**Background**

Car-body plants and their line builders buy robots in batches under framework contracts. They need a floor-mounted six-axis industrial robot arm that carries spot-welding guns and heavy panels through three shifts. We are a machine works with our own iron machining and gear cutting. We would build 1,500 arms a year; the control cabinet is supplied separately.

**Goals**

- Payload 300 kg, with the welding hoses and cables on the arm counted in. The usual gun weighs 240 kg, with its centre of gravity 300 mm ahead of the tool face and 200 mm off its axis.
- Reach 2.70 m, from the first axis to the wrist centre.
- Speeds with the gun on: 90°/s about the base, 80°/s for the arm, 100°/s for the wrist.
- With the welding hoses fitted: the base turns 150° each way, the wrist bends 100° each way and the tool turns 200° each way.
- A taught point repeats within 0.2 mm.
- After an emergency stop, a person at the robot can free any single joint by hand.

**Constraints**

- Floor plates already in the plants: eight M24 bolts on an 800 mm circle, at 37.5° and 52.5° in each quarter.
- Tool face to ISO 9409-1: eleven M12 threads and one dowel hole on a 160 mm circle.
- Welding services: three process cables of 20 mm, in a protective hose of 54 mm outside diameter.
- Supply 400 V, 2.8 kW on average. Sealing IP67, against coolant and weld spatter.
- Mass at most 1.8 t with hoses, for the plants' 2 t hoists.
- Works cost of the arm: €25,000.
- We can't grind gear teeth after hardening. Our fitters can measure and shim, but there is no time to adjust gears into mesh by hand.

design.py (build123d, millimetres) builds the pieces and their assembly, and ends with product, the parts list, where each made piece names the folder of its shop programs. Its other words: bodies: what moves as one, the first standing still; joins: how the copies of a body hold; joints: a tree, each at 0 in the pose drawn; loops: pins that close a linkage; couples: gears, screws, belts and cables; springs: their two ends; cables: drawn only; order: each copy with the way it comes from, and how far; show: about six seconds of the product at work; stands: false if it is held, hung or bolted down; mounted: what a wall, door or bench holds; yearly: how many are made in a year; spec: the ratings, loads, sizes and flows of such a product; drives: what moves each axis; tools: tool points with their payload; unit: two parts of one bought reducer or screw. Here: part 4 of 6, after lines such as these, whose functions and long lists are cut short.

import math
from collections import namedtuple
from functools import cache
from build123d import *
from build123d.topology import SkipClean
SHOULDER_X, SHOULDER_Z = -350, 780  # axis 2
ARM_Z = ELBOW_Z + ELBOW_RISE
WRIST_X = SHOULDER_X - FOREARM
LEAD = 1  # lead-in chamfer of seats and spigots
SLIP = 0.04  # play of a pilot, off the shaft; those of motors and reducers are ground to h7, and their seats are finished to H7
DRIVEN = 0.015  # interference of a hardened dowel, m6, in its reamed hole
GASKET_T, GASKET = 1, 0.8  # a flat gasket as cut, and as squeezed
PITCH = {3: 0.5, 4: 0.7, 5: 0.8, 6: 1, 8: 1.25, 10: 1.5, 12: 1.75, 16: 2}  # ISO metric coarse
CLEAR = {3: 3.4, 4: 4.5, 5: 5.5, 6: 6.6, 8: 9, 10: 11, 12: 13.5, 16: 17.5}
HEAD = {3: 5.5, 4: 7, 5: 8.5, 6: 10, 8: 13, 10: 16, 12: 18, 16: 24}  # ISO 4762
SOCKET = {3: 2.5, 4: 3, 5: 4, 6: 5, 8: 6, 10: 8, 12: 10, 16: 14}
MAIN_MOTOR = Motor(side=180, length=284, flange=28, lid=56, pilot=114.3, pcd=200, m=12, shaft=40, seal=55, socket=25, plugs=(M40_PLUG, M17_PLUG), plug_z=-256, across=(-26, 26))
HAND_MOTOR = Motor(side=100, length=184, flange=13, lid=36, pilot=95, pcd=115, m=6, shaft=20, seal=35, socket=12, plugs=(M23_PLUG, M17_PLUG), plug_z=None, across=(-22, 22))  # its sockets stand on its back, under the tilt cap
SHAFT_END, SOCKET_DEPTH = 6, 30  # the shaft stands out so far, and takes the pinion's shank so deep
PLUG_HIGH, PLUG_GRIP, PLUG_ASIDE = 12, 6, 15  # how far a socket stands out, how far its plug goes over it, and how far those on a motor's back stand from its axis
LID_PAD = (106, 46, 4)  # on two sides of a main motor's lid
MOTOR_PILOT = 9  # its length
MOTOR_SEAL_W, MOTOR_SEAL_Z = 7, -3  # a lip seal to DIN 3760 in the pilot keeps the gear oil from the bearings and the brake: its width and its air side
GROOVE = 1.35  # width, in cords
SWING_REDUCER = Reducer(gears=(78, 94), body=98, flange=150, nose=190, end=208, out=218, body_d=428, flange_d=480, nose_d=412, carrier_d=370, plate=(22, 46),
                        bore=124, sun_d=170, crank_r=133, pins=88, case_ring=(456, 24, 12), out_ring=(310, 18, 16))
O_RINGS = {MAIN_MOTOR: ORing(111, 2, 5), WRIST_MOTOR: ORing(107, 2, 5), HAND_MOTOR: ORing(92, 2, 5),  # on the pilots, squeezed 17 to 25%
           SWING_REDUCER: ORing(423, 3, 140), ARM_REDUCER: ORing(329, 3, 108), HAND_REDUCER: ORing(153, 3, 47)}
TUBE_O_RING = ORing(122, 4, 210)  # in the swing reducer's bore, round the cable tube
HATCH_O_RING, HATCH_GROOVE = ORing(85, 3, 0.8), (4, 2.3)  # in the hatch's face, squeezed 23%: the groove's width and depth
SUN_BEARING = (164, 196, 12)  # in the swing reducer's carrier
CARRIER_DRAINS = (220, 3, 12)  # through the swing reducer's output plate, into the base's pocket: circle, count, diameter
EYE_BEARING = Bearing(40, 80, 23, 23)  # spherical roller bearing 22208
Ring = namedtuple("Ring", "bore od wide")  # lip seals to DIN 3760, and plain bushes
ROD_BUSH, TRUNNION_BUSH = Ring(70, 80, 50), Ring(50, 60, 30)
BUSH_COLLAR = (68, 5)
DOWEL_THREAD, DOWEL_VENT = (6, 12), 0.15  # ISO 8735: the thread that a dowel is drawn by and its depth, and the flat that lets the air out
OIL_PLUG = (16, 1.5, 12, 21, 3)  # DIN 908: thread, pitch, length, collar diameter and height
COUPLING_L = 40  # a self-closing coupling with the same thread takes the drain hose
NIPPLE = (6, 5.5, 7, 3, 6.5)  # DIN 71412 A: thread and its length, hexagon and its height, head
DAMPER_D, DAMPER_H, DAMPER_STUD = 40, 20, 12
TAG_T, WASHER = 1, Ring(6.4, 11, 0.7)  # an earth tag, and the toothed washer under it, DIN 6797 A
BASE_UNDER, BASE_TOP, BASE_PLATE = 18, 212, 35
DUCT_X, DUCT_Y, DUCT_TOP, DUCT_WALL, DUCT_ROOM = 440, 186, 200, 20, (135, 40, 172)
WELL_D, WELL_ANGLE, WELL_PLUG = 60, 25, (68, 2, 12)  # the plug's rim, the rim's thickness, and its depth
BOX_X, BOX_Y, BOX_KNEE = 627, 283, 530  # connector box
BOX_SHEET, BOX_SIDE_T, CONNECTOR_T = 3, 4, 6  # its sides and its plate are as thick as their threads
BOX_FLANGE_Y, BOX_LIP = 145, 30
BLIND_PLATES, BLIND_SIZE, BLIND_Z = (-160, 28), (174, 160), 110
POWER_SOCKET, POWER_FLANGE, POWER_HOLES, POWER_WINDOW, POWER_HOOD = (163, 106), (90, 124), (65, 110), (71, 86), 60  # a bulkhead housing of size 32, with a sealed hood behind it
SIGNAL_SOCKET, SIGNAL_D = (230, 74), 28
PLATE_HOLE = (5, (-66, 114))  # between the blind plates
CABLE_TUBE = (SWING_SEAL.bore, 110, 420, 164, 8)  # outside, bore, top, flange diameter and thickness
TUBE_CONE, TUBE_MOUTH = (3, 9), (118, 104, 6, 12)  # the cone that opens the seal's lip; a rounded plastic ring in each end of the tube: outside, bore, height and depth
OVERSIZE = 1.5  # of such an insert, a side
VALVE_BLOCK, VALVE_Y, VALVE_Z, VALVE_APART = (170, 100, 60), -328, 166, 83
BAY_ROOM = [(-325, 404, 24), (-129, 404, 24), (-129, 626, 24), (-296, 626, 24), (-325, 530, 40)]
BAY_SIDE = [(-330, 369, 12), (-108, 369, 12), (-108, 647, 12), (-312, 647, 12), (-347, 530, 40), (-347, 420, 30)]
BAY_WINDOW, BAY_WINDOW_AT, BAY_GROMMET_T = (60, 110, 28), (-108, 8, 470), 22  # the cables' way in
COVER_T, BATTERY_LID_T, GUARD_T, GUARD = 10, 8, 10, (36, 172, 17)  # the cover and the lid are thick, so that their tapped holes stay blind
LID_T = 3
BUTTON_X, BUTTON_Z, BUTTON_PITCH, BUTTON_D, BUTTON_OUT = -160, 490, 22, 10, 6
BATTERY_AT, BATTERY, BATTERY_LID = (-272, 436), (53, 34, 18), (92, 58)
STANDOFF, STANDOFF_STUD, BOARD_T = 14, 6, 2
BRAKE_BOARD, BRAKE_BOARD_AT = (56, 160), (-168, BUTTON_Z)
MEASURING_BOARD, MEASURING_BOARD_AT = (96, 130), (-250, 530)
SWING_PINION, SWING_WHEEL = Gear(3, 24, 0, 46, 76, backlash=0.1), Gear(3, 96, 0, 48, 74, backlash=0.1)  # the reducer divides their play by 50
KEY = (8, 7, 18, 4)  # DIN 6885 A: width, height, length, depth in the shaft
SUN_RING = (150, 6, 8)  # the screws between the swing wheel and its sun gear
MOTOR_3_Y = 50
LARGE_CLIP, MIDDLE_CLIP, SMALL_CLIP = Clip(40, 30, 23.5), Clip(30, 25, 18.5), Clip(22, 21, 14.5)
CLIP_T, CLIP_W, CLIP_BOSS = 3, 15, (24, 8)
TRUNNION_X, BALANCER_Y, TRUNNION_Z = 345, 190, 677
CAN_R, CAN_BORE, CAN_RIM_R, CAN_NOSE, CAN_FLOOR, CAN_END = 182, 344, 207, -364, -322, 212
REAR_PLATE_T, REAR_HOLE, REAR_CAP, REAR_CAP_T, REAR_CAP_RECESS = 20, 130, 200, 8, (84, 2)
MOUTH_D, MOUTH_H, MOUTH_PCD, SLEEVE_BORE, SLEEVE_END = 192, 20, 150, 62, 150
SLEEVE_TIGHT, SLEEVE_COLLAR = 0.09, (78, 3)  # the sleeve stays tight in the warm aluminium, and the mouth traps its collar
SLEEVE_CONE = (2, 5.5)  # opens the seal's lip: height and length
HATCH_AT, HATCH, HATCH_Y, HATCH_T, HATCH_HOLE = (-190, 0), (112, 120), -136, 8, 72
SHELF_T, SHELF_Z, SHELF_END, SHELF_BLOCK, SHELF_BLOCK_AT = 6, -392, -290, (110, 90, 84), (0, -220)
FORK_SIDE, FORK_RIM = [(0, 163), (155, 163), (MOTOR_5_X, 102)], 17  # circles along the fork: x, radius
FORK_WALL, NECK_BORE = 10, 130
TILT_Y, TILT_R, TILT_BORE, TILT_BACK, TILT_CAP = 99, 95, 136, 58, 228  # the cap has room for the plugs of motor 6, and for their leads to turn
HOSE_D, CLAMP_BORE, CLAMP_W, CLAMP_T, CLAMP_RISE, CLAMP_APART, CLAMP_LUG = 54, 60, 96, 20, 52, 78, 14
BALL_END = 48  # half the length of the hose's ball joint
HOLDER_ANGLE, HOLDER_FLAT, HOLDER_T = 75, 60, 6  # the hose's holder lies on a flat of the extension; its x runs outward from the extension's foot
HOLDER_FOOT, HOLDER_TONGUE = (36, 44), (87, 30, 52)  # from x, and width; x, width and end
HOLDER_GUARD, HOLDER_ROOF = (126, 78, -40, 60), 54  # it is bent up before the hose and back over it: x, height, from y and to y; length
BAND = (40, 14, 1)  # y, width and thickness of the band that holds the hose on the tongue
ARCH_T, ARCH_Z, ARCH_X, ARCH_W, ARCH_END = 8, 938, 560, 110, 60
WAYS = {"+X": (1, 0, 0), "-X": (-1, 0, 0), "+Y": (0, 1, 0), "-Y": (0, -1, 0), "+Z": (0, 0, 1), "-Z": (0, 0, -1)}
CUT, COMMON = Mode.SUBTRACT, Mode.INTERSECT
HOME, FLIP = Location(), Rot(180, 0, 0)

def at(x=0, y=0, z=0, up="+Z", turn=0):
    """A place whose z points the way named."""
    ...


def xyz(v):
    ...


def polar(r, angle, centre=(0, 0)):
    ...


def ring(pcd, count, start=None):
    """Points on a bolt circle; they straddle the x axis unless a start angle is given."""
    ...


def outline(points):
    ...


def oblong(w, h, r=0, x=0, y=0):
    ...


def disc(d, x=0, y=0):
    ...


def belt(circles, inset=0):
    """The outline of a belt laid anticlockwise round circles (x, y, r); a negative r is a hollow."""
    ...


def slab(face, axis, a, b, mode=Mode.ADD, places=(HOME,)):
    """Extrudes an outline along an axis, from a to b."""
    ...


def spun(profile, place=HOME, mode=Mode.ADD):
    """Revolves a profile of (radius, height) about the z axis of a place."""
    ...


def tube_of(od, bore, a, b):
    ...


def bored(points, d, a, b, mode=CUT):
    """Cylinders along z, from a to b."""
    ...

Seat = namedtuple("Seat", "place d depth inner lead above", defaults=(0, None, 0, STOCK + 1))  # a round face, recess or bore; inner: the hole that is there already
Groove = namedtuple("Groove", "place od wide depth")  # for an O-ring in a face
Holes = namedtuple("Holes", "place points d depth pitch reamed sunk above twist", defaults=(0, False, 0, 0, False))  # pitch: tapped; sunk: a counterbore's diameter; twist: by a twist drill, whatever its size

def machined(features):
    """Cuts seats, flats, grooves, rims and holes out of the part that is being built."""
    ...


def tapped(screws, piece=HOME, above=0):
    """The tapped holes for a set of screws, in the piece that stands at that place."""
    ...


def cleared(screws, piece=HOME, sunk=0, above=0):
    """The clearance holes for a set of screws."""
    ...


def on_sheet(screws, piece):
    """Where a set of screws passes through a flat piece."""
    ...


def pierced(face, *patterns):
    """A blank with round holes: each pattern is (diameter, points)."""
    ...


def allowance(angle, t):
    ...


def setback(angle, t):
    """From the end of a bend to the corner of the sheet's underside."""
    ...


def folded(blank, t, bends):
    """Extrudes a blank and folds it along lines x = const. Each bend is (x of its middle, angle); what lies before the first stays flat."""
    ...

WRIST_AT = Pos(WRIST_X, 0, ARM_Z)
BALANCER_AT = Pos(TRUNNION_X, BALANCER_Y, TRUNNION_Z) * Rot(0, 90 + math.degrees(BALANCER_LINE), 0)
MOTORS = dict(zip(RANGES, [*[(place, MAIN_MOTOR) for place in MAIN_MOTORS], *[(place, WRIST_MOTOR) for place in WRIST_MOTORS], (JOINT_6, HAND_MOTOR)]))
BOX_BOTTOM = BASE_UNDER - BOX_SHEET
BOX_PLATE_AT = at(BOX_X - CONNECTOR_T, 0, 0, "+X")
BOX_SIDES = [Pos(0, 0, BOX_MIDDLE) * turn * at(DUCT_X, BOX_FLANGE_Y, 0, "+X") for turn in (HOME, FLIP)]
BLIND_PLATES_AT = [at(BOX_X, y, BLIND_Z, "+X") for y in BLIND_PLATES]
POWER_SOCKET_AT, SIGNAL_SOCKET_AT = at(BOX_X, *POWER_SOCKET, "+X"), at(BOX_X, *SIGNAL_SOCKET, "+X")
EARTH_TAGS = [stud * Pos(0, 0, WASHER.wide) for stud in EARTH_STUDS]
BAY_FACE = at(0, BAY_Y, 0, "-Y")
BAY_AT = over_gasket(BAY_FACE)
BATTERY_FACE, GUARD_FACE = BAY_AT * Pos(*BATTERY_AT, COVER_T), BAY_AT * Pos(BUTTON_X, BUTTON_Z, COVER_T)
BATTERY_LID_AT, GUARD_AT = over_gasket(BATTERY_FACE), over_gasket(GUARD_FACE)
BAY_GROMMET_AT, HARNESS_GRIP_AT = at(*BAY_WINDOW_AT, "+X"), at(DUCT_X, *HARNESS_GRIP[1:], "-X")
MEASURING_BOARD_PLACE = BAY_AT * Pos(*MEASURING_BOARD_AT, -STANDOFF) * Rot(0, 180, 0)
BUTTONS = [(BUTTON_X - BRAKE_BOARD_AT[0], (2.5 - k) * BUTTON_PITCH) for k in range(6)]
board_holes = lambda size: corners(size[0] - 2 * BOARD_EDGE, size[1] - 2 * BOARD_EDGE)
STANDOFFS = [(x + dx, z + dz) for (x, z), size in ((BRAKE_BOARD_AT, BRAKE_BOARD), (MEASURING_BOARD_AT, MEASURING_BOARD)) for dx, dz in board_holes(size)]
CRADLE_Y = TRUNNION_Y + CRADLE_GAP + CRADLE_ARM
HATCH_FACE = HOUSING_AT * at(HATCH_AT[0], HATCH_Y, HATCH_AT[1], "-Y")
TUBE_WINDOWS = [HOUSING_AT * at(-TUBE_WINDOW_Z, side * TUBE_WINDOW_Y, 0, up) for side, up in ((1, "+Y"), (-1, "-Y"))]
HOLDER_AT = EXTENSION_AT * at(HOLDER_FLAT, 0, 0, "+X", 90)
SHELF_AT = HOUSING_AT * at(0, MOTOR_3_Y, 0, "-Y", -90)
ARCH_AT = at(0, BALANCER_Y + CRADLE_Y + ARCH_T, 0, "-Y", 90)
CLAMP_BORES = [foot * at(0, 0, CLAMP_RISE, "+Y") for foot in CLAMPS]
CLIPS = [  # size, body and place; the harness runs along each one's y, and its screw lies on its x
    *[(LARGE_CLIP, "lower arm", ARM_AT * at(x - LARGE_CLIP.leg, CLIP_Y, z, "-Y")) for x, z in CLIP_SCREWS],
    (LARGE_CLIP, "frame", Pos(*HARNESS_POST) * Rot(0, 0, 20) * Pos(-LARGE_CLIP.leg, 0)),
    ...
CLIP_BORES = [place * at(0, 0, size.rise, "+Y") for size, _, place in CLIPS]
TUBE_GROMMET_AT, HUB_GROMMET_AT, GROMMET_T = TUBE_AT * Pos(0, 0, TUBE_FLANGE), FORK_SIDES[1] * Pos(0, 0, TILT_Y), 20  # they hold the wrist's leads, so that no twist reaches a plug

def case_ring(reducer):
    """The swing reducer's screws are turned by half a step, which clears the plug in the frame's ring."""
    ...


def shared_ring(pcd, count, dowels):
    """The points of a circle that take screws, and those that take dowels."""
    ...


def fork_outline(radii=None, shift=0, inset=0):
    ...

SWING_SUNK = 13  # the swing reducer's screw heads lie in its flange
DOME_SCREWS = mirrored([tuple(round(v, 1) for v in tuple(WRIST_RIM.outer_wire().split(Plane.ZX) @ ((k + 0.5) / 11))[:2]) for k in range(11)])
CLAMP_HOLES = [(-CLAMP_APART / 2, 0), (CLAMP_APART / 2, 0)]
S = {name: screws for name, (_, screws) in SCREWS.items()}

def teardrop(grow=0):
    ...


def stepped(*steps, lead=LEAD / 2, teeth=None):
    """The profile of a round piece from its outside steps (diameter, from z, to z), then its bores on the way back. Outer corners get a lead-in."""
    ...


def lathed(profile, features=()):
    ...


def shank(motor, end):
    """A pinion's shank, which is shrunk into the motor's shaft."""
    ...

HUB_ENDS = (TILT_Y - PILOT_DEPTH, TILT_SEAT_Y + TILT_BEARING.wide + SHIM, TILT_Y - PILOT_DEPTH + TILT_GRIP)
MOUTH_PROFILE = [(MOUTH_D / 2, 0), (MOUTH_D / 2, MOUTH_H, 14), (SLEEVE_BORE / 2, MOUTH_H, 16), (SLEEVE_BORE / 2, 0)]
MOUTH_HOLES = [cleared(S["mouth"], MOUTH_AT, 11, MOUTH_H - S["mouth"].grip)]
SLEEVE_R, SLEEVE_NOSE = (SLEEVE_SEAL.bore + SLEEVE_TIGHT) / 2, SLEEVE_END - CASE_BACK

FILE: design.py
SLEEVE_PROFILE = [(SLEEVE_R - SLEEVE_CONE[0], SLEEVE_NOSE), (SLEEVE_R, SLEEVE_NOSE + SLEEVE_CONE[1]), (SLEEVE_R, -SLEEVE_COLLAR[1]), (SLEEVE_COLLAR[0] / 2, -SLEEVE_COLLAR[1], -LEAD / 2),
                  (SLEEVE_COLLAR[0] / 2, 0, -LEAD / 2), (SLEEVE_BORE / 2, 0, -LEAD / 2), (SLEEVE_BORE / 2, SLEEVE_NOSE, -LEAD / 2)]


def make_cable_mouth():
    return lathed(MOUTH_PROFILE, MOUTH_HOLES)


def make_cable_sleeve():
    return lathed(SLEEVE_PROFILE)


# ================================================================ sheet and plate
def plate(blank, t, features=(), bends=()):
    with BuildPart() as piece:
        folded(blank, t, bends)
        machined(features)
    return piece.part


def holes_for(name, piece):
    return CLEAR[S[name].m], on_sheet(S[name], piece)


def tapped_through(name, piece, t):
    return tapped(S[name], piece)._replace(depth=math.ceil(t + 2 * PITCH[S[name].m]))


FLOOR_PLATE_AT = Pos(0, 0, BOX_BOTTOM)
BOX_PLAN = [(DUCT_X, -DUCT_Y), (BOX_KNEE, -BOX_Y, 8), (BOX_X - CONNECTOR_T, -BOX_Y), (BOX_X - CONNECTOR_T, BOX_Y), (BOX_KNEE, BOX_Y, 8), (DUCT_X, DUCT_Y)]


def floor_plate_blank():
    front = [(x, y, 10) for x, y in ((170, 366), (-170, 366), (-170, 290), (-290, 170), (-366, 170), (-366, -170), (-290, -170), (-170, -290), (-170, -366), (170, -366), (170, -290), (275, -DUCT_Y))]
    return pierced(outline([*front, *BOX_PLAN, (275, DUCT_Y, 10), (170, 290, 10)]), holes_for("floor plate", FLOOR_PLATE_AT))


def make_floor_plate():
    return plate(floor_plate_blank(), BOX_SHEET)


BOX_LID_AT = Pos(0, 0, DUCT_TOP)


def box_lid_blank():
    edge = [(DUCT_X - 30, DUCT_Y, 6), (BOX_KNEE - 8, BOX_Y + 6, 8), (BOX_X + 22, BOX_Y + 6, 10)]
    return pierced(outline([*[(x, -y, r) for x, y, r in edge], *edge[::-1]]), holes_for("box lid", BOX_LID_AT), holes_for("lid edge", BOX_LID_AT))


def make_box_lid():
    return plate(box_lid_blank(), BOX_SHEET)


BOX_SLANT = math.degrees(math.atan2(BOX_KNEE - DUCT_X, BOX_Y - DUCT_Y))
BOX_H = DUCT_TOP - BASE_UNDER - 1


def box_side_bends():
    """The bends of a side of the connector box, and the length of its blank."""
    legs = (DUCT_Y - BOX_FLANGE_Y, math.hypot(BOX_KNEE - DUCT_X, BOX_Y - DUCT_Y), BOX_X - CONNECTOR_T - BOX_KNEE)
    x, bends, behind = 0, [], 0
    for leg, angle in zip(legs, (BOX_SLANT, 90 - BOX_SLANT, 90)):
        x += leg - behind - setback(angle, BOX_SIDE_T)
        bends.append((x + allowance(angle, BOX_SIDE_T) / 2, angle))
        x, behind = x + allowance(angle, BOX_SIDE_T), setback(angle, BOX_SIDE_T)
    return bends, x + BOX_LIP - behind


def box_side_blank():
    length = box_side_bends()[1]
    return pierced(oblong(length, BOX_H, 3, length / 2), (CLEAR[6], on_sheet(S["box sides"], BOX_SIDES[0])[2:]))


BOX_SIDE_HOLES = [tapped_through("box plate", BOX_SIDES[0], BOX_SIDE_T)._replace(points=S["box plate"].points[2:])]


def make_box_side():
    return plate(box_side_blank(), BOX_SIDE_T, BOX_SIDE_HOLES, box_side_bends()[0])


def connector_plate_blank():
    windows = [oblong(BLIND_SIZE[0] - 40, BLIND_SIZE[1] - 40, 8, y, BLIND_Z) for y in BLIND_PLATES] + [oblong(*POWER_WINDOW, 4, *POWER_SOCKET)]
    blank = oblong(2 * BOX_Y, DUCT_TOP - BOX_BOTTOM, 8, 0, (DUCT_TOP + BOX_BOTTOM) / 2).cut(*windows).face()
    return pierced(blank, holes_for("box plate", BOX_PLATE_AT), (SIGNAL_D - 2, [SIGNAL_SOCKET]))


CONNECTOR_PLATE_HOLES = [*[tapped_through(name, BOX_PLATE_AT, CONNECTOR_T) for name in ("blind plates", "power socket", "signal socket", "earth 1", "earth 2")], tapped(S["lid edge"], BOX_PLATE_AT),
                         Holes(Pos(0, 0, CONNECTOR_T), [PLATE_HOLE[1]], PLATE_HOLE[0], CONNECTOR_T + 1)]


def make_connector_plate():
    return plate(connector_plate_blank(), CONNECTOR_T, CONNECTOR_PLATE_HOLES)


def blind_plate_blank():
    return pierced(oblong(*BLIND_SIZE, 12), (CLEAR[5], on_sheet(S["blind plates"], BLIND_PLATES_AT[0])[:4]))


def make_blind_plate():
    return plate(blind_plate_blank(), BOX_SHEET)


def battery_opening(x=0, y=0):
    return oblong(BATTERY[0] + 19, BATTERY[1] + 2, 4, x, y)


def bay_cover_blank():
    blank = outline(BAY_SIDE).cut(battery_opening(*BATTERY_AT)).face()
    return pierced(blank, (BUTTON_D + 1, [(BUTTON_X, BUTTON_Z + z) for _, z in BUTTONS]))


BAY_COVER_HOLES = [cleared(S["bay cover"], BAY_AT), tapped(S["battery lid"], BAY_AT), tapped(S["button guard"], BAY_AT), cleared(S["guard rails"], BAY_AT),
                   Holes(FLIP, [(x, -z) for x, z in STANDOFFS], 3, STANDOFF_STUD + 1, PITCH[3])]


def make_bay_cover():
    return plate(bay_cover_blank(), COVER_T, BAY_COVER_HOLES)


def battery_lid_blank():
    return oblong(*BATTERY_LID, 6)


BATTERY_LID_HOLES = [tapped(S["battery"], BATTERY_LID_AT), cleared(S["battery lid"], BATTERY_LID_AT)]


def make_battery_lid():
    return plate(battery_lid_blank(), BATTERY_LID_T, BATTERY_LID_HOLES)


def button_guard_blank():
    return oblong(*GUARD).cut(oblong(20, 6 * BUTTON_PITCH + 2, 9)).face()


GUARD_HOLES = [cleared(S["button guard"], GUARD_AT), tapped(S["guard rails"], GUARD_AT)]


def make_button_guard():
    return plate(button_guard_blank(), GUARD_T, GUARD_HOLES)


def hatch_blank():
    return pierced(oblong(*HATCH, 12), holes_for("hatch", HATCH_FACE))


HATCH_CUTS = [Groove(FLIP, HATCH_O_RING.bore + 2 * HATCH_O_RING.cord, *HATCH_GROOVE)]


def make_hatch():
    return plate(hatch_blank(), HATCH_T, HATCH_CUTS)


def window_cover_blank():
    return pierced(teardrop(), holes_for("window cover", TUBE_WINDOWS[0]))


def make_window_cover():
    return plate(window_cover_blank(), LID_T)


REAR_PLATE_AT, REAR_CAP_AT = BALANCER_AT * Pos(0, 0, CAN_END), BALANCER_AT * Pos(0, 0, CAN_END + REAR_PLATE_T)


def rear_plate_blank():
    return pierced(disc(2 * CAN_RIM_R), (REAR_HOLE, [(0, 0)]))


REAR_PLATE_HOLES = [cleared(S["rear plate"], REAR_PLATE_AT), tapped(S["rear cap"], REAR_PLATE_AT)]


def make_rear_plate():
    return plate(rear_plate_blank(), REAR_PLATE_T, REAR_PLATE_HOLES)


def rear_cap_blank():
    return pierced(disc(REAR_CAP), holes_for("rear cap", REAR_CAP_AT))


REAR_CAP_CUTS = [Seat(Pos(0, 0, REAR_CAP_T), *REAR_CAP_RECESS, 0, above=0)]


def make_rear_cap():
    return plate(rear_cap_blank(), REAR_CAP_T, REAR_CAP_CUTS)


ARCH_BEND = ARCH_Z + ARCH_T - setback(90, ARCH_T) + allowance(90, ARCH_T) / 2
ARCH_LENGTH = ARCH_BEND + allowance(90, ARCH_T) / 2 + BALANCER_Y + CRADLE_Y + ARCH_T - setback(90, ARCH_T) - ARCH_END


def arch_blank():
    """Its x runs up from the floor, and its -y backward."""
    front, rear = -ARCH_X + ARCH_W / 2, -ARCH_X - ARCH_W / 2
    shape = [(430, -245, 10), (430, -360, 10), (520, -460, 60), (770, rear, 80), (ARCH_LENGTH, rear, 10), (ARCH_LENGTH, front, 10), (810, front, 60), (590, -385, 50), (575, -150, 10), (465, -150, 10)]
    return pierced(outline(shape), holes_for("arch", ARCH_AT))


ARCH_HOLES = [tapped_through(f"clamp {k}", ARCH_AT, ARCH_T) for k in (1, 2)]


def make_dress_arch():
    return plate(arch_blank(), ARCH_T, ARCH_HOLES, [(ARCH_BEND, 90)])


SHELF_BEND = -SHELF_Z + SHELF_T - setback(90, SHELF_T) + allowance(90, SHELF_T) / 2
SHELF_LENGTH = SHELF_BEND + allowance(90, SHELF_T) / 2 + MOTOR_3_Y - SHELF_END - setback(90, SHELF_T)


def shelf_blank():
    """Its x runs down from axis 4."""
    half = [(300, 112, 8), (SHELF_BEND - 24, 112, 8), (SHELF_BEND - 14, 62, 8), (SHELF_LENGTH, 62, 8)]
    return pierced(outline([*[(x, -y, r) for x, y, r in half], *half[::-1], (300, 82, 6), (336, 26, 10), (336, -26, 10), (300, -82, 6)]), holes_for("shelf", SHELF_AT))


SHELF_HOLES = [cleared(S["shelf block"], SHELF_AT)]

def make_dress_shelf():
    return plate(shelf_blank(), SHELF_T, SHELF_HOLES, [(SHELF_BEND, 90)])


HOLDER_BEND, HOLDER_SETBACK = allowance(90, HOLDER_T), setback(90, HOLDER_T)
GUARD_START = HOLDER_GUARD[0] - HOLDER_SETBACK + HOLDER_BEND
ROOF_START = GUARD_START + HOLDER_GUARD[1] - 2 * HOLDER_SETBACK + HOLDER_BEND
HOLDER_BENDS = [(x - HOLDER_BEND / 2, 90) for x in (GUARD_START, ROOF_START)]


def holder_blank():
    (start, foot), (x, wide, tongue), (_, _, left, right), end = HOLDER_FOOT, HOLDER_TONGUE, HOLDER_GUARD, ROOF_START + HOLDER_ROOF - HOLDER_SETBACK
    return outline([(start, -foot / 2, 4), (GUARD_START + 6, -foot / 2, 4), (GUARD_START + 18, left, 6), (end, left, 8), (end, right, 8), (GUARD_START + 18, right, 6), (GUARD_START + 6, foot / 2, 4),
                    (x + wide / 2, foot / 2, 3), (x + wide / 2, tongue, 3), (x - wide / 2, tongue, 3), (x - wide / 2, foot / 2, 3), (start, foot / 2, 4)])


HOLDER_HOLES = [cleared(S["holder"], HOLDER_AT)]


def make_clamp_holder():
    return plate(holder_blank(), HOLDER_T, HOLDER_HOLES, HOLDER_BENDS)


CLAMP_LAID = Pos(0, CLAMP_T / 2, 0) * Rot(90, 0, 0)  # a clamp's halves, from flat to standing
CLAMP_DRILLED = lambda top, deep: [Holes(at(0, top, CLAMP_T / 2, "+Y"), CLAMP_HOLES, CLEAR[8], deep + 1)]
SADDLE_HOLES, CAP_HOLES = CLAMP_DRILLED(CLAMP_RISE, CLAMP_RISE), CLAMP_DRILLED(CLAMP_RISE + CLAMP_LUG, CLAMP_LUG)


def saddle_blank():
    return oblong(CLAMP_W, CLAMP_RISE, 2, 0, CLAMP_RISE / 2).cut(disc(CLAMP_BORE, 0, CLAMP_RISE)).face()


def clamp_cap_blank():
    shoulder, top = CLAMP_APART / 2 - HEAD[8] / 2 - 1, CLAMP_RISE + CLAMP_BORE / 2 + 10
    half = [(CLAMP_W / 2, CLAMP_RISE, 2), (CLAMP_W / 2, CLAMP_RISE + CLAMP_LUG, 2), (shoulder, CLAMP_RISE + CLAMP_LUG), (shoulder, top, 22)]
    return outline([*half, *[(-x, *rest) for x, *rest in half[::-1]]]).cut(disc(CLAMP_BORE, 0, CLAMP_RISE)).face()


def make_clamp_saddle():
    return plate(saddle_blank(), CLAMP_T, SADDLE_HOLES)


def make_clamp_cap():
    return plate(clamp_cap_blank(), CLAMP_T, CAP_HOLES)


# ================================================================ gaskets
def wrist_gasket_blank():
    return pierced(fork_outline().cut(fork_outline(inset=FORK_RIM)).face(), (CLEAR[6], DOME_SCREWS))


def bay_gasket_blank():
    return pierced(outline(BAY_SIDE).cut(outline(BAY_ROOM)).face(), holes_for("bay cover", BAY_FACE))


def battery_gasket_blank():
    return pierced(battery_lid_blank().cut(battery_opening()).face(), holes_for("battery lid", BATTERY_LID_AT))


def button_gasket_blank():
    return pierced(oblong(*GUARD), holes_for("button guard", GUARD_FACE), holes_for("guard rails", GUARD_FACE))


def button_boot(grow):
    """The room over a button, or the outside of its boot if a wall is given."""
    top = BUTTON_OUT + 0.3 + grow
    return [(0, 0), (BUTTON_D / 2 + 2.5 + grow, 0), (BUTTON_D / 2 + 0.7 + grow, top, 0.5 + grow), (0, top)]


def make_wrist_gasket():
    return plate(wrist_gasket_blank(), GASKET_T)


def make_bay_gasket():
    return plate(bay_gasket_blank(), GASKET_T)


def make_battery_gasket():
    return plate(battery_gasket_blank(), GASKET_T)


def make_button_gasket():
    """A closed mat, with a boot over each button."""
    with BuildPart() as mat:
        slab(button_gasket_blank(), "Z", 0, GASKET_T)
        for wall, mode in ((GASKET_T, Mode.ADD), (0, CUT)):
            for _, y in BUTTONS:
                spun(button_boot(wall), Pos(0, y), mode)
    return mat.part


# ================================================================ boards
def bare_board(size):
    return plate(pierced(oblong(*size), (3.2, board_holes(size))), BOARD_T)


def make_brake_board():
    return bare_board(BRAKE_BOARD)


def make_measuring_board():
    return bare_board(MEASURING_BOARD)


# ================================================================ bought pieces
def revolved(*profiles):
    with BuildPart() as piece:
        for profile in profiles:
            spun(profile)
    return piece.part


def o_ring(size):
    with BuildPart() as piece:
        Torus((size.bore + size.cord) / 2, size.cord / 2)
    return piece.part


def o_ring_places(places, size):
    return [place * Pos(0, 0, size.z) for place in places]


def o_ring_groove(size):
    spun(tube_of(size.bore + 2 * size.cord, size.bore, size.z - GROOVE * size.cord / 2, size.z + GROOVE * size.cord / 2), mode=CUT)


def hexagon(across):
    return outline(ring(across / math.cos(math.pi / 6), 6, 0))


@cache
def screw(m, length):
    with BuildPart() as piece:
        spun([(0, -length), (m / 2, -length, -0.3), (m / 2, 0), (HEAD[m] / 2, 0), (HEAD[m] / 2, m, -m / 10), (0, m)])
        slab(hexagon(SOCKET[m]), "Z", m / 2, m, CUT)
    return piece.part


def motor_stack(motor):
    """Along z, from the flange back: the front bearing, the windings, the rear bearing, the brake and the resolver."""
    rear, bearing = motor.lid - motor.length, round(motor.shaft * 0.45)
    brake = (rear + 2, rear + round(motor.side / 6))
    return (-bearing - 8, -8), (brake[1] + bearing + 10, -bearing - 18), (brake[1] + 2, brake[1] + 2 + bearing), brake, (rear - 22, rear - 6)


def motor_section(motor, inset=0):
    """A square whose corners make room for the screws."""
    a, notch = motor.side / 2 - inset, motor.pcd / 2 / math.sqrt(2) - HEAD[motor.m] / 2 - 2 - inset
    bevel = HEAD[motor.m] * 0.4
    corner = [(a, notch - 3, 2), (notch + bevel, notch, 2), (notch, notch + bevel, 2), (notch - 3, a, 2)]
    return outline([(*polar(math.hypot(x, y), math.degrees(math.atan2(y, x)) + 90 * k), r) for k in range(4) for x, y, r in corner])


def motor_housing(motor):
    front, windings, rear, brake, _ = motor_stack(motor)
    bore, seat, end = motor.side * 0.42, motor.shaft, motor.lid - motor.length
    with BuildPart() as housing:
        slab(oblong(motor.side, motor.side, motor.side / 6), "Z", -motor.flange, 0)
        slab(motor_section(motor), "Z", end, -motor.flange)
        spun([(0, 0), ((motor.pilot - SLIP) / 2, 0), ((motor.pilot - SLIP) / 2, MOTOR_PILOT, -0.5), (0, MOTOR_PILOT)])
        o_ring_groove(O_RINGS[motor])
        spun([(0, MOTOR_PILOT), (motor.shaft / 2 + 0.5, MOTOR_PILOT), (motor.shaft / 2 + 0.5, front[1]), (seat, front[1]), (seat, front[0]), (bore, front[0]), (bore, rear[1]), (seat, rear[1]), (seat, brake[1]), (bore, brake[1]), (bore, end), (0, end)], mode=CUT)
        bored([(0, 0)], motor.seal, MOTOR_SEAL_Z, MOTOR_PILOT)
        bored(ring(motor.pcd, 4), CLEAR[motor.m], -motor.flange, 0)
        if motor is MAIN_MOTOR:
            with Locations(*[Rot(0, 0, 90 * k) * Pos(motor.side / 2, j * 16, (end - motor.flange) / 2) for k in range(4) for j in range(-2, 3)]):
                Box(3, 5, -end - motor.flange - 40, mode=CUT)  # cooling grooves
    return housing.part


def socket(motor, signal):
    """The face of the keyed socket for power with brake and thermistor, or for the resolver."""
    across = motor.across[signal]
    return at(motor.side / 2 + PLUG_HIGH, across, motor.plug_z, "+X") if motor.plug_z else at(-PLUG_ASIDE, across, -motor.length - PLUG_HIGH, "-Z")


def motor_lid(motor):
    with BuildPart() as lid:
        slab(motor_section(motor), "Z", -motor.length, motor.lid - motor.length)
        fillet(lid.edges().group_by(Axis.Z)[0], 1.5)
        resolver = motor_stack(motor)[4]
        spun([(0, 5 - motor.length), (motor.side * 0.42, 5 - motor.length), (motor.side * 0.42, resolver[0]), (motor.shaft, resolver[0]), (motor.shaft, resolver[1]),
              (motor.side * 0.42, resolver[1]), (motor.side * 0.42, motor.lid - motor.length), (0, motor.lid - motor.length)], mode=CUT)
        for signal, plug in enumerate(motor.plugs):
            slab(disc(plug.thread), "Z", -PLUG_HIGH - 4, 0, places=[socket(motor, signal)])
        for side in (-1, 1) * (motor is MAIN_MOTOR):
            slab(oblong(*LID_PAD[:2], 3, 0, motor.plug_z), "X", side * (motor.side / 2 - 1), side * (motor.side / 2 + LID_PAD[2]))
    return lid.part


def socket_threads(motor):
    return [thread(plug.thread, xyz(socket(motor, signal)), xyz(socket(motor, signal) * Pos(0, 0, -PLUG_GRIP - 1)), True, plug.pitch) for signal, plug in enumerate(motor.plugs)]


def motor_plug(plug):
    """Nut, shell and cable gland. Its contacts are left out"""
    end = plug.length - PLUG_GRIP
    return revolved(stepped((plug.d, -PLUG_GRIP, 14), (plug.d - 4, 14, end - 14), (plug.d - 7, end - 14, end), (0, end, 0), (plug.thread, 0, -PLUG_GRIP)))


def motor_stator(motor):
    a, b = motor_stack(motor)[1]
    r, bore, head = motor.side * 0.42, motor.side * 0.26, motor.side / 10
    return revolved([(bore + 3, a, 3), (r - 5, a, 3), (r - 5, a + head), (r, a + head), (r, b - head), (r - 5, b - head), (r - 5, b, 3), (bore + 3, b, 3), (bore + 3, b - head), (bore, b - head), (bore, a + head), (bore + 3, a + head)])


def motor_rotor(motor):
    front, (a, b), rear, _, resolver = motor_stack(motor)
    r, drum, head = (motor.shaft - SLIP) / 2, motor.side * 0.26 - 1, motor.side / 10
    return revolved([(0, resolver[0]), (r, resolver[0]), (r, rear[1]), (r + 3, rear[1]), (r + 3, a + head), (drum, a + head), (drum, b - head), (r + 3, b - head), (r + 3, front[0]), (r, front[0]),
                     (r, SHAFT_END), (motor.socket / 2, SHAFT_END), (motor.socket / 2, SHAFT_END - SOCKET_DEPTH), (0, SHAFT_END - SOCKET_DEPTH)])


def motor_bearing(motor):
    a, b = motor_stack(motor)[0]
    return revolved([(*p, 0.5) for p in tube_of(2 * motor.shaft, motor.shaft, 0, b - a)])


def motor_seal(motor):
    return lip_seal(Ring(motor.shaft - SLIP, motor.seal, MOTOR_SEAL_W))


def motor_brake(motor):
    return revolved(tube_of(motor.side * 0.84, motor.shaft + 1, *motor_stack(motor)[3]))


def motor_resolver(motor):
    return revolved(tube_of(2 * motor.shaft, motor.shaft + 1, *motor_stack(motor)[4]))


def motor_bearings(places, motor):
    front, _, rear, *_ = motor_stack(motor)
    return [place * Pos(0, 0, z) for place in places for z in (front[0], rear[0])]


def motor_seals(places):
    return [place * Pos(0, 0, MOTOR_SEAL_Z) for place in places]


# Cycloidal reducers. Their spur teeth are left off, and the discs' lobes stand clear of the pins
ECCENTRIC = 1.5
SUN_BEARING_Z = SWING_REDUCER.body + 5


def reducer_stack(r):
    """Along z: the end plate, the two discs and the output plate."""
    a, b = r.body + r.plate[0], r.out - r.plate[1]
    return (r.body + 1, a), (a + 1, (a + b) / 2 - 0.5), ((a + b) / 2 + 0.5, b - 1), (b, r.out)


def reducer_sizes(r):
    """The pins' circle and diameter, and the diameters of a crank, a post and the bearings."""
    wall = (min(r.body_d, r.nose_d) - r.carrier_d) / 2
    return r.carrier_d + wall * 0.6, round(wall / 3), round(r.crank_r * 0.3 + 12), round(r.crank_r * 0.3 + 20), r.carrier_d + round(wall * 1.2)


def reducer_case(r):
    (_, a), _, _, (b, _) = reducer_stack(r)
    pin_circle, pin, _, _, bearing = reducer_sizes(r)
    body, flange, nose = (r.body_d - SLIP) / 2, r.flange_d / 2, r.nose_d / 2
    m = r.case_ring[2]
    with BuildPart() as case, SkipClean():
        spun([(bearing / 2, r.body), (body, r.body, -1), (body, r.flange), (flange, r.flange, -0.5), (flange, r.nose, -0.5), (nose, r.nose), (nose, r.end, -1), (bearing / 2, r.end),
              (bearing / 2, b), (pin_circle / 2, b), (pin_circle / 2, a), (bearing / 2, a)])
        o_ring_groove(O_RINGS[r])
        bored(ring(pin_circle, r.pins), pin, a + 1, b - 1, Mode.ADD)
        bored(case_ring(r), CLEAR[m], r.flange, r.nose)
        if r is SWING_REDUCER:
            bored(case_ring(r), HEAD[m] + 1, r.nose - SWING_SUNK, r.nose)
    return case.part


def reducer_bearing(r):
    """One of the two angular-contact bearings; the outer one carries the lip seal."""
    return revolved([(*p, 0.5) for p in tube_of(reducer_sizes(r)[4], r.carrier_d, 0, r.plate[0] - 2)])


def reducer_bearings(places, r):
    (_, a), _, _, (b, _) = reducer_stack(r)
    return [place * Pos(0, 0, z) for place in places for z in (a - r.plate[0] + 2, b)]


def reducer_carrier(r):
    end, _, _, out = reducer_stack(r)
    _, _, crank, post, _ = reducer_sizes(r)
    pcd, count, m = r.out_ring
    with BuildPart() as carrier, SkipClean():
        for a, b in (end, out):
            spun([(r.bore / 2, a), ((r.carrier_d - SLIP) / 2, a, -0.5), ((r.carrier_d - SLIP) / 2, b, -0.5), (r.bore / 2, b)])
        bored(ring(2 * r.crank_r, 3), post, end[1] - 1, out[0] + 1, Mode.ADD)
        bored(ring(2 * r.crank_r, 3, 0), crank, end[0], out[0] + 10)
        bored([(0, 0)], r.sun_d + SLIP, end[0], end[1])
        bored(ring(pcd, count), m, r.out - 1.8 * m, r.out)
        if r is SWING_REDUCER:
            bored([(0, 0)], SUN_BEARING[1], SUN_BEARING_Z, SUN_BEARING_Z + SUN_BEARING[2])
            o_ring_groove(TUBE_O_RING)
            bored(ring(*CARRIER_DRAINS[:2], 30), CARRIER_DRAINS[2], *out)
    return carrier.part


def reducer_threads(r):
    pcd, count, m = r.out_ring
    return [thread(m, (x, y, r.out), (x, y, r.out - 1.8 * m)) for x, y in shared_ring(pcd, count, r.dowels)[0]]


def reducer_disc(r):
    _, (a, b), _, _ = reducer_stack(r)
    pin_circle, pin, crank, post, _ = reducer_sizes(r)
    lobes, crest = r.pins - 1, (pin_circle - pin) / 2 - ECCENTRIC - 0.3
    point = lambda k: polar(crest - ECCENTRIC * (1 - math.cos(k * math.pi / 2)), 90 * k / lobes)
    rim = Face(Wire([Edge.make_three_point_arc(point(k - 1), point(k), point(k + 1)) for k in range(0, 4 * lobes, 2)]))
    with BuildPart() as piece, SkipClean():
        slab(pierced(rim, (crank + 2 * ECCENTRIC, ring(2 * r.crank_r, 3, 0)), (post + 4 * ECCENTRIC, ring(2 * r.crank_r, 3)), (max(r.bore, r.sun_d * 0.7) + 4 * ECCENTRIC, [(0, 0)])), "Z", 0, b - a)
    return piece.part


def reducer_discs(places, r):
    _, first, second, _ = reducer_stack(r)
    return [place * Pos(way * ECCENTRIC, 0, z) for place in places for way, z in ((1, first[0]), (-1, second[0]))]


def reducer_crank(r):
    _, first, second, out = reducer_stack(r)
    crank = reducer_sizes(r)[2]
    with BuildPart() as shaft:
        bored([(0, 0)], crank - SLIP, r.gears[0], out[0] + 10, Mode.ADD)
        spun([(0, r.gears[0]), (r.crank_r - r.sun_d / 2 - 0.3, r.gears[0], -1), (r.crank_r - r.sun_d / 2 - 0.3, r.gears[1], -1), (0, r.gears[1])])
        for way, (a, b) in ((1, first), (-1, second)):
            bored([(way * (ECCENTRIC - SLIP), 0)], crank + 2 * ECCENTRIC - 4 * SLIP + 0.06, a, b, Mode.ADD)
    return shaft.part


def reducer_cranks(places, r):
    return [place * Pos(x, y) for place in places for x, y in ring(2 * r.crank_r, 3, 0)]


def reducer_input(r, motor):
    """The input gear, whose shank is shrunk into the motor's shaft."""
    return revolved(stepped(shank(motor, SHAFT_END), (r.sun_d, SHAFT_END, r.gears[1]), (0, r.gears[1], SHAFT_END - SOCKET_DEPTH + 2)))


def make_swing_reducer_sun():
    r = SWING_REDUCER
    with BuildPart() as sun:
        spun(tube_of(r.sun_d, r.bore + 6, SWING_WHEEL.z1, r.body + r.plate[0]))
        bored(ring(*SUN_RING[:2]), SUN_RING[2], SWING_WHEEL.z1, SWING_WHEEL.z1 + 15)
        spun(tube_of(SUN_BEARING[1], SUN_BEARING[0] - SLIP, SUN_BEARING_Z - SLIP, SUN_BEARING_Z + SUN_BEARING[2] + SLIP), mode=CUT)
    return sun.part


def make_swing_reducer_sun_bearing():
    return revolved([(*p, 0.5) for p in tube_of(SUN_BEARING[1], SUN_BEARING[0], SUN_BEARING_Z, SUN_BEARING_Z + SUN_BEARING[2])])


# Bearings, seals and bushes.
def raceway(bearing, z, side):
    """The radius at height z of a taper bearing's outer (1) or inner (-1) raceway."""
    return (bearing.bore + bearing.od) / 4 + side * (bearing.od - bearing.bore) * 0.11 + (z - bearing.wide / 2) * math.tan(math.radians(12))


def bearing_cup(bearing):
    """Its back lies on z = 0."""
    return revolved([(raceway(bearing, 0, 1) + 0.03, 0), (bearing.od / 2, 0, 1), (bearing.od / 2, bearing.cup), (raceway(bearing, bearing.cup, 1) + 0.03, bearing.cup)])


def bearing_cone(bearing):
    """The inner ring with its rollers; its back lies on z = wide."""
    middle, roller, rib = raceway(bearing, bearing.wide / 2, 0), (bearing.od - bearing.bore) * 0.22 * math.cos(math.radians(12)), bearing.wide * 0.88
    count = int(math.tau * middle / roller / 1.25)
    with BuildPart() as cone, SkipClean():
        spun([(bearing.bore / 2, 0), (raceway(bearing, 0, -1) + 0.3, 0), (raceway(bearing, rib, -1) + 0.3, rib), (middle, rib), (middle, bearing.wide), (bearing.bore / 2, bearing.wide, 1)])
        with Locations(*[Rot(0, 0, 360 * (k + 0.5) / count) * Pos(middle, 0, bearing.wide / 2) * Rot(0, 12, 0) for k in range(count)]):
            Cylinder(roller / 2, bearing.wide * 0.6)
    return cone.part


def make_eye_bearing_outer():  # the rollers between the two rings are left off
    b = EYE_BEARING
    with BuildPart() as outer:
        spun(tube_of(b.od, 0, -b.wide / 2, b.wide / 2))
        Sphere(b.od / 2 - 5, mode=CUT)
    return outer.part


def make_eye_bearing_inner():
    b = EYE_BEARING
    with BuildPart() as inner:
        spun(tube_of(b.od, b.bore, -b.wide / 2, b.wide / 2))
        Sphere(b.od / 2 - 5 - SLIP, mode=COMMON)
    return inner.part


def lip_seal(seal):
    """Its air side lies on z = 0."""
    a, b, w = seal.bore / 2, seal.od / 2, seal.wide
    return revolved([(a + 1, 0), (b, 0), (b, w), (b - 2, w), (b - 2, 2), (a + 3, 2), (a + 3, w - 1), (a, w - 2), (a, w - 3), (a + 1, w - 4)])


def plain_ring(size):
    return revolved(tube_of(size.od, size.bore, 0, size.wide))


def make_trunnion_bush():
    b = TRUNNION_BUSH
    return revolved(tube_of(b.od, b.bore, BUSH_COLLAR[1] - b.wide, 0), tube_of(BUSH_COLLAR[0], b.bore, 0, BUSH_COLLAR[1]))


def make_key():
    with BuildPart() as key:
        slab(oblong(KEY[0], KEY[2], KEY[0] / 2), "Z", 0, KEY[1])
    return key.part


def dowel(d, length):
    return revolved(stepped((d, 0, length), (0, length, 0), lead=d / 10))


def tapped_dowel(d, length):
    m, deep = DOWEL_THREAD
    with BuildPart() as pin:
        spun(stepped((d + DRIVEN, 0, length), (m, length, length - deep), (0, length - deep, 0), lead=d / 20))
        slab(oblong(d, d, 0, d - DOWEL_VENT), "Z", 0, length, CUT)
    return pin.part


def make_oil_plug():
    d, _, length, collar, high = OIL_PLUG
    with BuildPart() as plug:
        spun(stepped((d, -length, 0), (collar, 0, high), (0, high, -length)))
        slab(hexagon(8), "Z", high - 7.5, high, CUT)
    return plug.part


def make_oil_coupling():
    d, _, length, collar, high = OIL_PLUG
    with BuildPart() as coupling:
        spun(stepped((d, -length, 0), (collar, 0, high), (14, high, 20), (20, 20, COUPLING_L), (0, COUPLING_L, 20), (8, 20, -length)))
        slab(hexagon(19) - disc(10), "Z", high, high + 9)
    return coupling.part


def make_grease_nipple():
    d, length, across, high, head = NIPPLE
    with BuildPart() as nipple:
        spun([(0, -length), (d / 2, -length, -0.6), (d / 2, high), (2.45, high + 1.4), (2.45, high + 2.8), (head / 2, high + 3.8), (head / 2, high + 4.9), (1.6, high + 7.5), (1, high + 7.5), (1, high + 7), (0, high + 7)])
        slab(hexagon(across).moved(Rot(0, 0, 30)), "Z", 0, high)
        with Locations((0, 0, high + 6.6)):
            Sphere(0.9)  # the ball that closes it
        bored([(0, 0)], 2.5, -length, high)
    return nipple.part


def make_damper():
    return revolved([(0, -DAMPER_STUD), (4, -DAMPER_STUD), (4, 0), (DAMPER_D / 2, 0), (DAMPER_D / 2, DAMPER_H, 4), (0, DAMPER_H)])


# Electrics and dress pack.
def make_power_socket():  # of its 31 contacts only some are drawn
    w, h = POWER_WINDOW
    with BuildPart() as housing:
        slab(oblong(*POWER_FLANGE, 5), "Z", 0, S["power socket"].grip)
        slab(oblong(w + 11, h + 8, 6), "Z", 0, 24)
        slab(oblong(w - 2, h - 2, 4), "Z", -POWER_HOOD, 0)
        slab(oblong(w, h - 2, 4), "Z", 10, 24, CUT)
        bored([(x, 15 * k) for x in (-26, -10, 10, 26) for k in range(-2, 3)], 5, 10, 21, Mode.ADD)
        bored(S["power socket"].points, CLEAR[5], 0, 4)
    return housing.part


def make_signal_socket():
    with BuildPart() as housing:
        slab(oblong(38, 38, 4), "Z", 0, S["signal socket"].grip)
        spun([(0, -18), (SIGNAL_D / 2 - 2, -18), (SIGNAL_D / 2 - 2, 0), (SIGNAL_D / 2, 0), (SIGNAL_D / 2, 20), (SIGNAL_D / 2 - 3, 20), (SIGNAL_D / 2 - 3, 8), (0, 8)])
        bored(S["signal socket"].points, CLEAR[3], 0, 4)
    return housing.part


def make_earth_tag():
    return plate(pierced(belt([(0, 0, 7), (0, -20, 3)]), (CLEAR[6], [(0, 0)])), TAG_T)


def make_toothed_washer():  # the twist of its teeth is left out
    return plate(pierced(disc(WASHER.od), (WASHER.bore, [(0, 0)]), (2, ring(WASHER.od, 8))), WASHER.wide)


def make_valve_block():
    w, h, deep = VALVE_BLOCK
    with BuildPart() as block:
        slab(oblong(w, 44, 6), "Z", 0, S["valve block"].grip)
        for x, wide, high in ((-w / 2 + 16, 32, 60), (0, 56, 84), (w / 2 - 16, 32, 84)):
            slab(oblong(wide, high, 5, x, high / 2 - 10), "Z", 8, deep)
            with Locations(at(x, -18, deep - 18, "+Y")):
                Cylinder(12, 20)
        bored(S["valve block"].points, CLEAR[8], 0, deep)
    return block.part


BLOCK_THREAD = 16


def make_shelf_block():
    w, deep, h = SHELF_BLOCK
    with BuildPart() as block:
        slab(oblong(w, deep, 8), "Z", 0, h)
        for y in (-deep / 4, deep / 4):
            for z in (h / 4, 3 * h / 4):
                slab(disc(26, y, z), "X", -w / 2 - 18, w / 2 + 18)
        bored(S["shelf block"].points, 6, 0, BLOCK_THREAD)
    return block.part


def make_hose_ball():
    r, w = CLAMP_BORE / 2, CLAMP_T / 2
    half = [(r, w), (CLAMP_RISE - 3, w, 2), (CLAMP_RISE - 3, w + 12, 3), (r + 10, w + 14), (r + 10, w + 22), (r + 16, w + 22, 2), (r + 16, w + 34, 4), (HOSE_D / 2 + 0.5, BALL_END)]
    return revolved([*half, *[(x, -z, *rest) for x, z, *rest in half[::-1]]])


def clamp_liner(holes):
    """A split spool, which its clamp grips."""
    r, w = CLAMP_BORE / 2, CLAMP_T / 2
    half = [(0, -w - 2), (r + 3, -w - 2), (r + 3, -w), (r + 0.5, -w)]
    with BuildPart() as liner:
        spun([*half, *[(x, -z) for x, z in half[::-1]]])
        for d, points in holes:
            bored(points, d, -w - 2, w + 2)
    return liner.part


def make_band_clamp():
    """It goes round the hose and the holder's tongue."""
    _, wide, t = BAND
    under, side = -HOSE_D / 2 - HOLDER_T, HOLDER_TONGUE[1] / 2
    circles = [(0, 0, HOSE_D / 2), (-side, under + 0.5, 0.5), (side, under + 0.5, 0.5)]
    with BuildPart() as band:
        slab(belt(circles, -t), "Z", -wide / 2, wide / 2)
        slab(oblong(22, 11, 3, 0, HOSE_D / 2 + 3), "Z", -wide / 2, wide / 2)
        slab(belt(circles), "Z", -wide, wide, CUT)
    return band.part


def cable_holes(place):
    """The diameter and the spot of each cable that passes through a place."""
    spots = [(c["d"], (place.inverse() * Pos(*point)).position) for c in CABLES for _, point, _ in c["through"]]
    return [(d, [(p.X, p.Y)]) for d, p in spots if abs(p.Z) < 0.01 and p.length < NECK_BORE / 2]


def grommet(place, bore, t=GROMMET_T):
    return plate(pierced(disc(bore + 2 * OVERSIZE), *cable_holes(place)), t)


def make_tube_mouth():
    od, bore, high, deep = TUBE_MOUTH
    return revolved([(bore / 2, -deep, 1), (CABLE_TUBE[1] / 2 + 0.05, -deep, -LEAD), (CABLE_TUBE[1] / 2 + 0.05, 0), (od / 2, 0), (od / 2, high, 1.5), (bore / 2, high, 5)])


def make_well_plug():
    rim, t, deep = WELL_PLUG
    return revolved([(0, t), (rim / 2, t, 1), (rim / 2, 0), (WELL_D / 2 + OVERSIZE / 2, 0), (WELL_D / 2 + OVERSIZE / 2, -deep, -2), (WELL_D / 2 - 4, -deep), (WELL_D / 2 - 4, -t), (0, -t)])


def make_bay_grommet():
    w, h, r = BAY_WINDOW
    return plate(pierced(oblong(w + 2 * OVERSIZE, h + 2 * OVERSIZE, r + OVERSIZE), *cable_holes(BAY_GROMMET_AT)), BAY_GROMMET_T)


def harness_clip(size):
    grip, m = S["clip 1"].grip, S["clip 1"].m
    with BuildPart() as clip:
        slab(disc(size.d + 2 * CLIP_T, 0, size.rise), "Y", -CLIP_W / 2, CLIP_W / 2)
        slab(oblong(size.leg + 8, CLIP_W - 2, 2, size.leg / 2 + 3), "Z", 0, grip)
        slab(disc(size.d, 0, size.rise), "Y", -CLIP_W, CLIP_W, CUT)
        bored([(size.leg, 0)], CLEAR[m], 0, grip)
    return clip.part


def make_battery():
    with BuildPart() as battery:
        slab(oblong(*BATTERY[:2], 4), "Z", 0, BATTERY[2])
        slab(oblong(BATTERY[0] + 17, 10, 3), "Z", 0, S["battery"].grip)
        bored(S["battery"].points, CLEAR[3], 0, BATTERY[2])
    return battery.part


def make_standoff():
    with BuildPart() as standoff:
        slab(hexagon(5.5), "Z", -STANDOFF, 0)
        bored([(0, 0)], 3, 0, STANDOFF_STUD, Mode.ADD)
        bored([(0, 0)], 3, -STANDOFF, 7 - STANDOFF)
    return standoff.part


def make_brake_button():
    with BuildPart() as button:
        slab(oblong(12, 12), "Z", 0, 7)
        spun([(0, 7), (BUTTON_D / 2, 7), (BUTTON_D / 2, STANDOFF + COVER_T + BUTTON_OUT, 1), (0, STANDOFF + COVER_T + BUTTON_OUT)])
    return button.part


def thread(d, a, b, male=False, pitch=None):
    return {"male": male, "d": d, "pitch": pitch or PITCH[d], "from": list(a), "to": list(b)}


# ================================================================ cables
# A route is a list of (body, point, direction); a direction that is left out follows from the neighbours.
def cable(d, route, finish="black rubber"):
    points = [Vector(*station[1]) for station in route]
    through = []
    for k, (body, _, *way) in enumerate(route):
        before, after = points[max(k - 1, 0)], points[min(k + 1, len(points) - 1)]
        course = Vector(WAYS.get(way[0], way[0])) if way else sum((v.normalized() for v in (points[k] - before, after - points[k]) if v.length), Vector())
        through.append([body, xyz(points[k]), xyz(course.normalized())])
    return {"d": d, "finish": finish, "through": through}


def strand(route, radius, angle):
    """One cable of a bundle: it starts at an angle from the top, and keeps its side of the route without twisting."""
    stations, shifted = cable(0, route)["through"], []
    before = Vector(stations[0][2])
    side = before.cross(Vector(0, 0, 1)).cross(before).normalized().rotate(Axis((0, 0, 0), before), angle)
    for body, point, course in stations:
        turn = before.cross(Vector(course))
        side = side.rotate(Axis((0, 0, 0), turn), before.get_angle(Vector(course))) if turn.length > 1e-6 else side
        shifted.append((body, tuple(Vector(point) + side * radius), tuple(course)))
        before = Vector(course)
    return shifted


def backward(route):
    return [(body, point, *[tuple(-Vector(WAYS.get(w, w))) for w in way]) for body, point, *way in route[::-1]]


def into(body, place, lead=0):
    """The end of a route, straight into a place against its z."""
    way = tuple(-place.z_axis.direction)
    return [(body, xyz(place * Pos(0, 0, z)), way) for z in ((lead, 0) if lead else (0,))]


def through(body, place, way=1, past=0):
    """A station on the z axis of a place."""
    return body, xyz(place * Pos(0, 0, way * past)), tuple(place.z_axis.direction * way)


def through_clamp(body, k, way=1, past=0):
    return through(body, CLAMP_BORES[k - 1], way, past)


def through_clip(k, way=1):
    return through(CLIPS[k - 1][1], CLIP_BORES[k - 1], way)


def in_wrist(body, *points):
    """Stations that are measured from the wrist centre."""
    return [(body, xyz(WRIST_AT * Pos(x, y, z)), *way) for x, y, z, *way in points]


# Connectors on the measuring board, for the six resolvers, the cabinet and the battery; and on the brake board, for its supply and the two groups of brakes.
RESOLVER_PLUGS = [(x, y) for y in (46, 30, 14) for x in (-19, 19)]
BUS_PLUG, BATTERY_PLUG = (-19, -50), (22, -50)
BRAKE_PLUGS = [(-16, y) for y in (-52, 0, 52)]

# From its grip the harness lies in a loose loop on the floor plate, so that 1.4 m of it share the twist of axis 1: 120 degrees a metre.
UP_AXIS_1 = [*[through("base", HARNESS_GRIP_AT, past=past) for past in (0, DUCT_WALL)], ("base", (296, 34, 82)), ("base", (152, -22, 74)), ("base", (87, -99, 63)), ("base", (97, -205, 65), "-Y"), ("base", (0, -303, 66), "-X"),
             ("base", (-105, -203, 67), "+Y"), ("base", (-48, -89, 61), (1, 2, 0)), ("base", (0, 0, 162), "+Z"), ("base", (0, 0, 400), "+Z")]
LOOP_TURN = 111  # how far that loop turns the bundle
TO_RIM = [("frame", (-6, -42, 535)), through_clip(4, -1)]
UP_LOWER_ARM = [("frame", (-16, 89, 482)), through_clip(3), ("frame", (-120, 310, 505)), ("frame", (-270, 410, 570)), ("lower arm", (-345, 385, 740)), ("lower arm", (-375, 290, 890)), ("lower arm", (-420, 285, 1080)),
                through_clip(1), through_clip(2), ("lower arm", (-375, 325, 1740)), ("lower arm", (-355, 345, 1870)), ("lower arm", (-350, 385, 2000))]
# All eight leads of the upper arm cross axis 3 in one bow, which is 100 longer than the joint's range needs. Those of the wrist go on under motor 4 and the gear case.
OVER_ELBOW = [("arm housing", (-395, 365, 2190)), ("arm housing", (-465, 195, 2310)), through_clip(5, -1), ("arm housing", (-498, -110, 2262))]
TO_MOUTH = [("arm housing", (-505, -235, 2170)), ("arm housing", (-492, -332, 2040)), ("arm housing", (-405, -345, 1970)), ("arm housing", (-285, -290, 1935)), ("arm housing", (-200, -150, 1892)), ("arm housing", (-165, 5, 1898)),
            through_clip(6), ("arm housing", (-3, 81, 1957)), ("arm housing", (36, 76, 2048)), ("arm housing", (9, 46, 2093))]
INTO_TUBE = [("arm housing", (-50, 0, ARM_Z), "-X"), ("arm housing", (-230, 0, ARM_Z), "-X")]
TO_WRIST = [("tube", (-400, 38, ARM_Z), "-X"), ("tube", (-700, 42, ARM_Z), "-X"), *[through("tube", TUBE_GROMMET_AT * Pos(0, 0, z)) for z in (0, GROMMET_T)], *in_wrist("tube", (478, -14, 60), (405, -48, 88), (340, -100, 84))]
# The leads of motor 6 wind round the bearing in the cables' cheek, which gives them the length that axis 5 needs.
ROUND_AXIS_5 = [*in_wrist("tube", (265, -134, 92)), through_clip(7, -1), *in_wrist("tube", (0, -136, 116), (-84, -146, 78), (-120, -158, 9)), *in_wrist("tilt housing", (-79, -180, -18), (-44, -183, -9))]
TO_BAY = [("frame", xyz(BAY_GROMMET_AT * Pos(0, 0, BAY_GROMMET_T + 4)), "-X"), ("frame", BAY_WINDOW_AT, "-X"), ("frame", (-165, -10, 475)), ("frame", (-215, -90, 490))]
TO_PLUGS = {  # the last points of the power lead and of the resolver lead
    1: ([(-22, -250, 565), (-18, -335, 610), (8, -335, 670)], [(-14, -205, 578), (-10, -258, 622), (6, -250, 672)]),
    2: ([(-22, -215, 590), (-52, -280, 680), (-85, -302, 775)], [(-40, -200, 600), (-100, -265, 680), (-155, -300, 742)]),
    3: ([(-535, -180, 2165), (-580, -180, 2035), (-601, -198, 1937)], [(-520, -185, 2160), (-538, -198, 2050), (-538, -205, 1982)]),
    4: ([(-522, -210, 2165), (-528, -272, 2040), (-533, -289, 1935), (-479, -290, 1899)], [(-505, -195, 2170), (-508, -240, 2050), (-509, -255, 1958), (-473, -256, 1925)]),
}
HOSE_START, WRIST_HOSE_START = ("frame", (20, -30, 640), (3, -2, 20)), ("tube", (-440, -14, ARM_Z), "-X")
# On both sides of the connection block the process cables leave the hose, so that they can be plugged in
TO_BLOCK, FROM_BLOCK = ([("arm housing", (SHOULDER_X + x, SHELF_BLOCK_AT[1], ARM_Z + SHELF_Z + SHELF_BLOCK[2] / 2), "+X") for x in ends]
                        for ends in ((-135, -SHELF_BLOCK[0] / 2 - 18), (SHELF_BLOCK[0] / 2 + 18, 135)))
HOSE_TO_BLOCK = [("arm housing", (-573, -165, 2262)), ("arm housing", (-600, -225, 2130)), ("arm housing", (-635, -230, 1930)), ("arm housing", (-591, -226, 1819)), TO_BLOCK[0]]
HOSE_TO_MOUTH = [FROM_BLOCK[1], ("arm housing", (-90, -200, 1775)), ("arm housing", (45, -125, 1830)), ("arm housing", (70, -55, 2030), (-4, 4, 10))]


def lead_size(axis, signal):
    return 7 if signal else 15 if axis < 4 else 10

def to_motor(axis, signal):
    """The route from the top of the cable tube to a motor's socket."""
    k = 2 * axis + signal
    bundled = lambda route, clip, count: strand(route, (clip.d - lead_size(axis, signal)) / 2, 360 * k / count)
    (place, motor), body = MOTORS[axis], ("frame", "frame", "arm housing", "arm housing", "tube", "tilt housing")[axis - 1]
    plug = into(body, place * socket(motor, signal) * Pos(0, 0, motor.plugs[signal].length - PLUG_GRIP), 5)
    own = [(body, point) for point in TO_PLUGS.get(axis, ((), ()))[signal]]
    if axis < 3:
        return [*bundled(TO_RIM, MIDDLE_CLIP, 4), *own, *plug]
    climb = bundled([*UP_LOWER_ARM, *OVER_ELBOW], LARGE_CLIP, 8)
    if axis < 5:
        return [*climb, *own, *plug]
    side = 1 if axis == 5 else -1  # in the sleeve they lie between the process cables
    to_wrist = [*climb, *bundled(TO_MOUTH, SMALL_CLIP, 4), *strand(INTO_TUBE, 24 + 2 * signal, 90 - side * (60 - 22 * signal)), *bundled(TO_WRIST, SMALL_CLIP, 4)]
    if axis == 5:
        return [*to_wrist, *in_wrist("tube", (268 + 16 * signal, -132 + 10 * signal, 70), (208 + 26 * signal, -130, 14 + 22 * signal, "-Z")), *plug]
    z, beside, end = 16 * signal - 8, -(HAND_MOTOR.side + TILT_BORE) / 4, plug[0][1][0] - WRIST_X
    past_motor = in_wrist("tilt housing", (0, -HUB_ENDS[2], z, "+Y"), (0, -TILT_Y, z, "+Y"), (40, beside, z, "+X"), (end - 2, beside, z, "+X"), (end + 35, -22, 2 * z, "+Y"))
    return [*to_wrist, *bundled(ROUND_AXIS_5, SMALL_CLIP, 4), *past_motor, *plug]


def in_hood(k):
    """One of the glands on the back of the power socket's hood."""
    return POWER_SOCKET_AT * Pos(22 * (k % 3 - 1), 20 * (k // 3) - 30, -POWER_HOOD) * FLIP


def to_tag(k):
    return into("base", EARTH_TAGS[k - 1] * at(0, -21, 3.5, "-Y"), 8)


def power_cable(axis):
    return cable(lead_size(axis, 0), [*backward(into("base", in_hood(axis - 1), 12)), *strand(UP_AXIS_1, 36, LOOP_TURN + 40 * axis), *to_motor(axis, 0)])


def resolver_cable(axis):
    board = into("frame", MEASURING_BOARD_PLACE * Pos(*RESOLVER_PLUGS[axis - 1], BOARD_T), 40)
    return cable(lead_size(axis, 1), [*backward(board), *strand(backward(TO_BAY), 14, 60 * axis), *to_motor(axis, 1)])
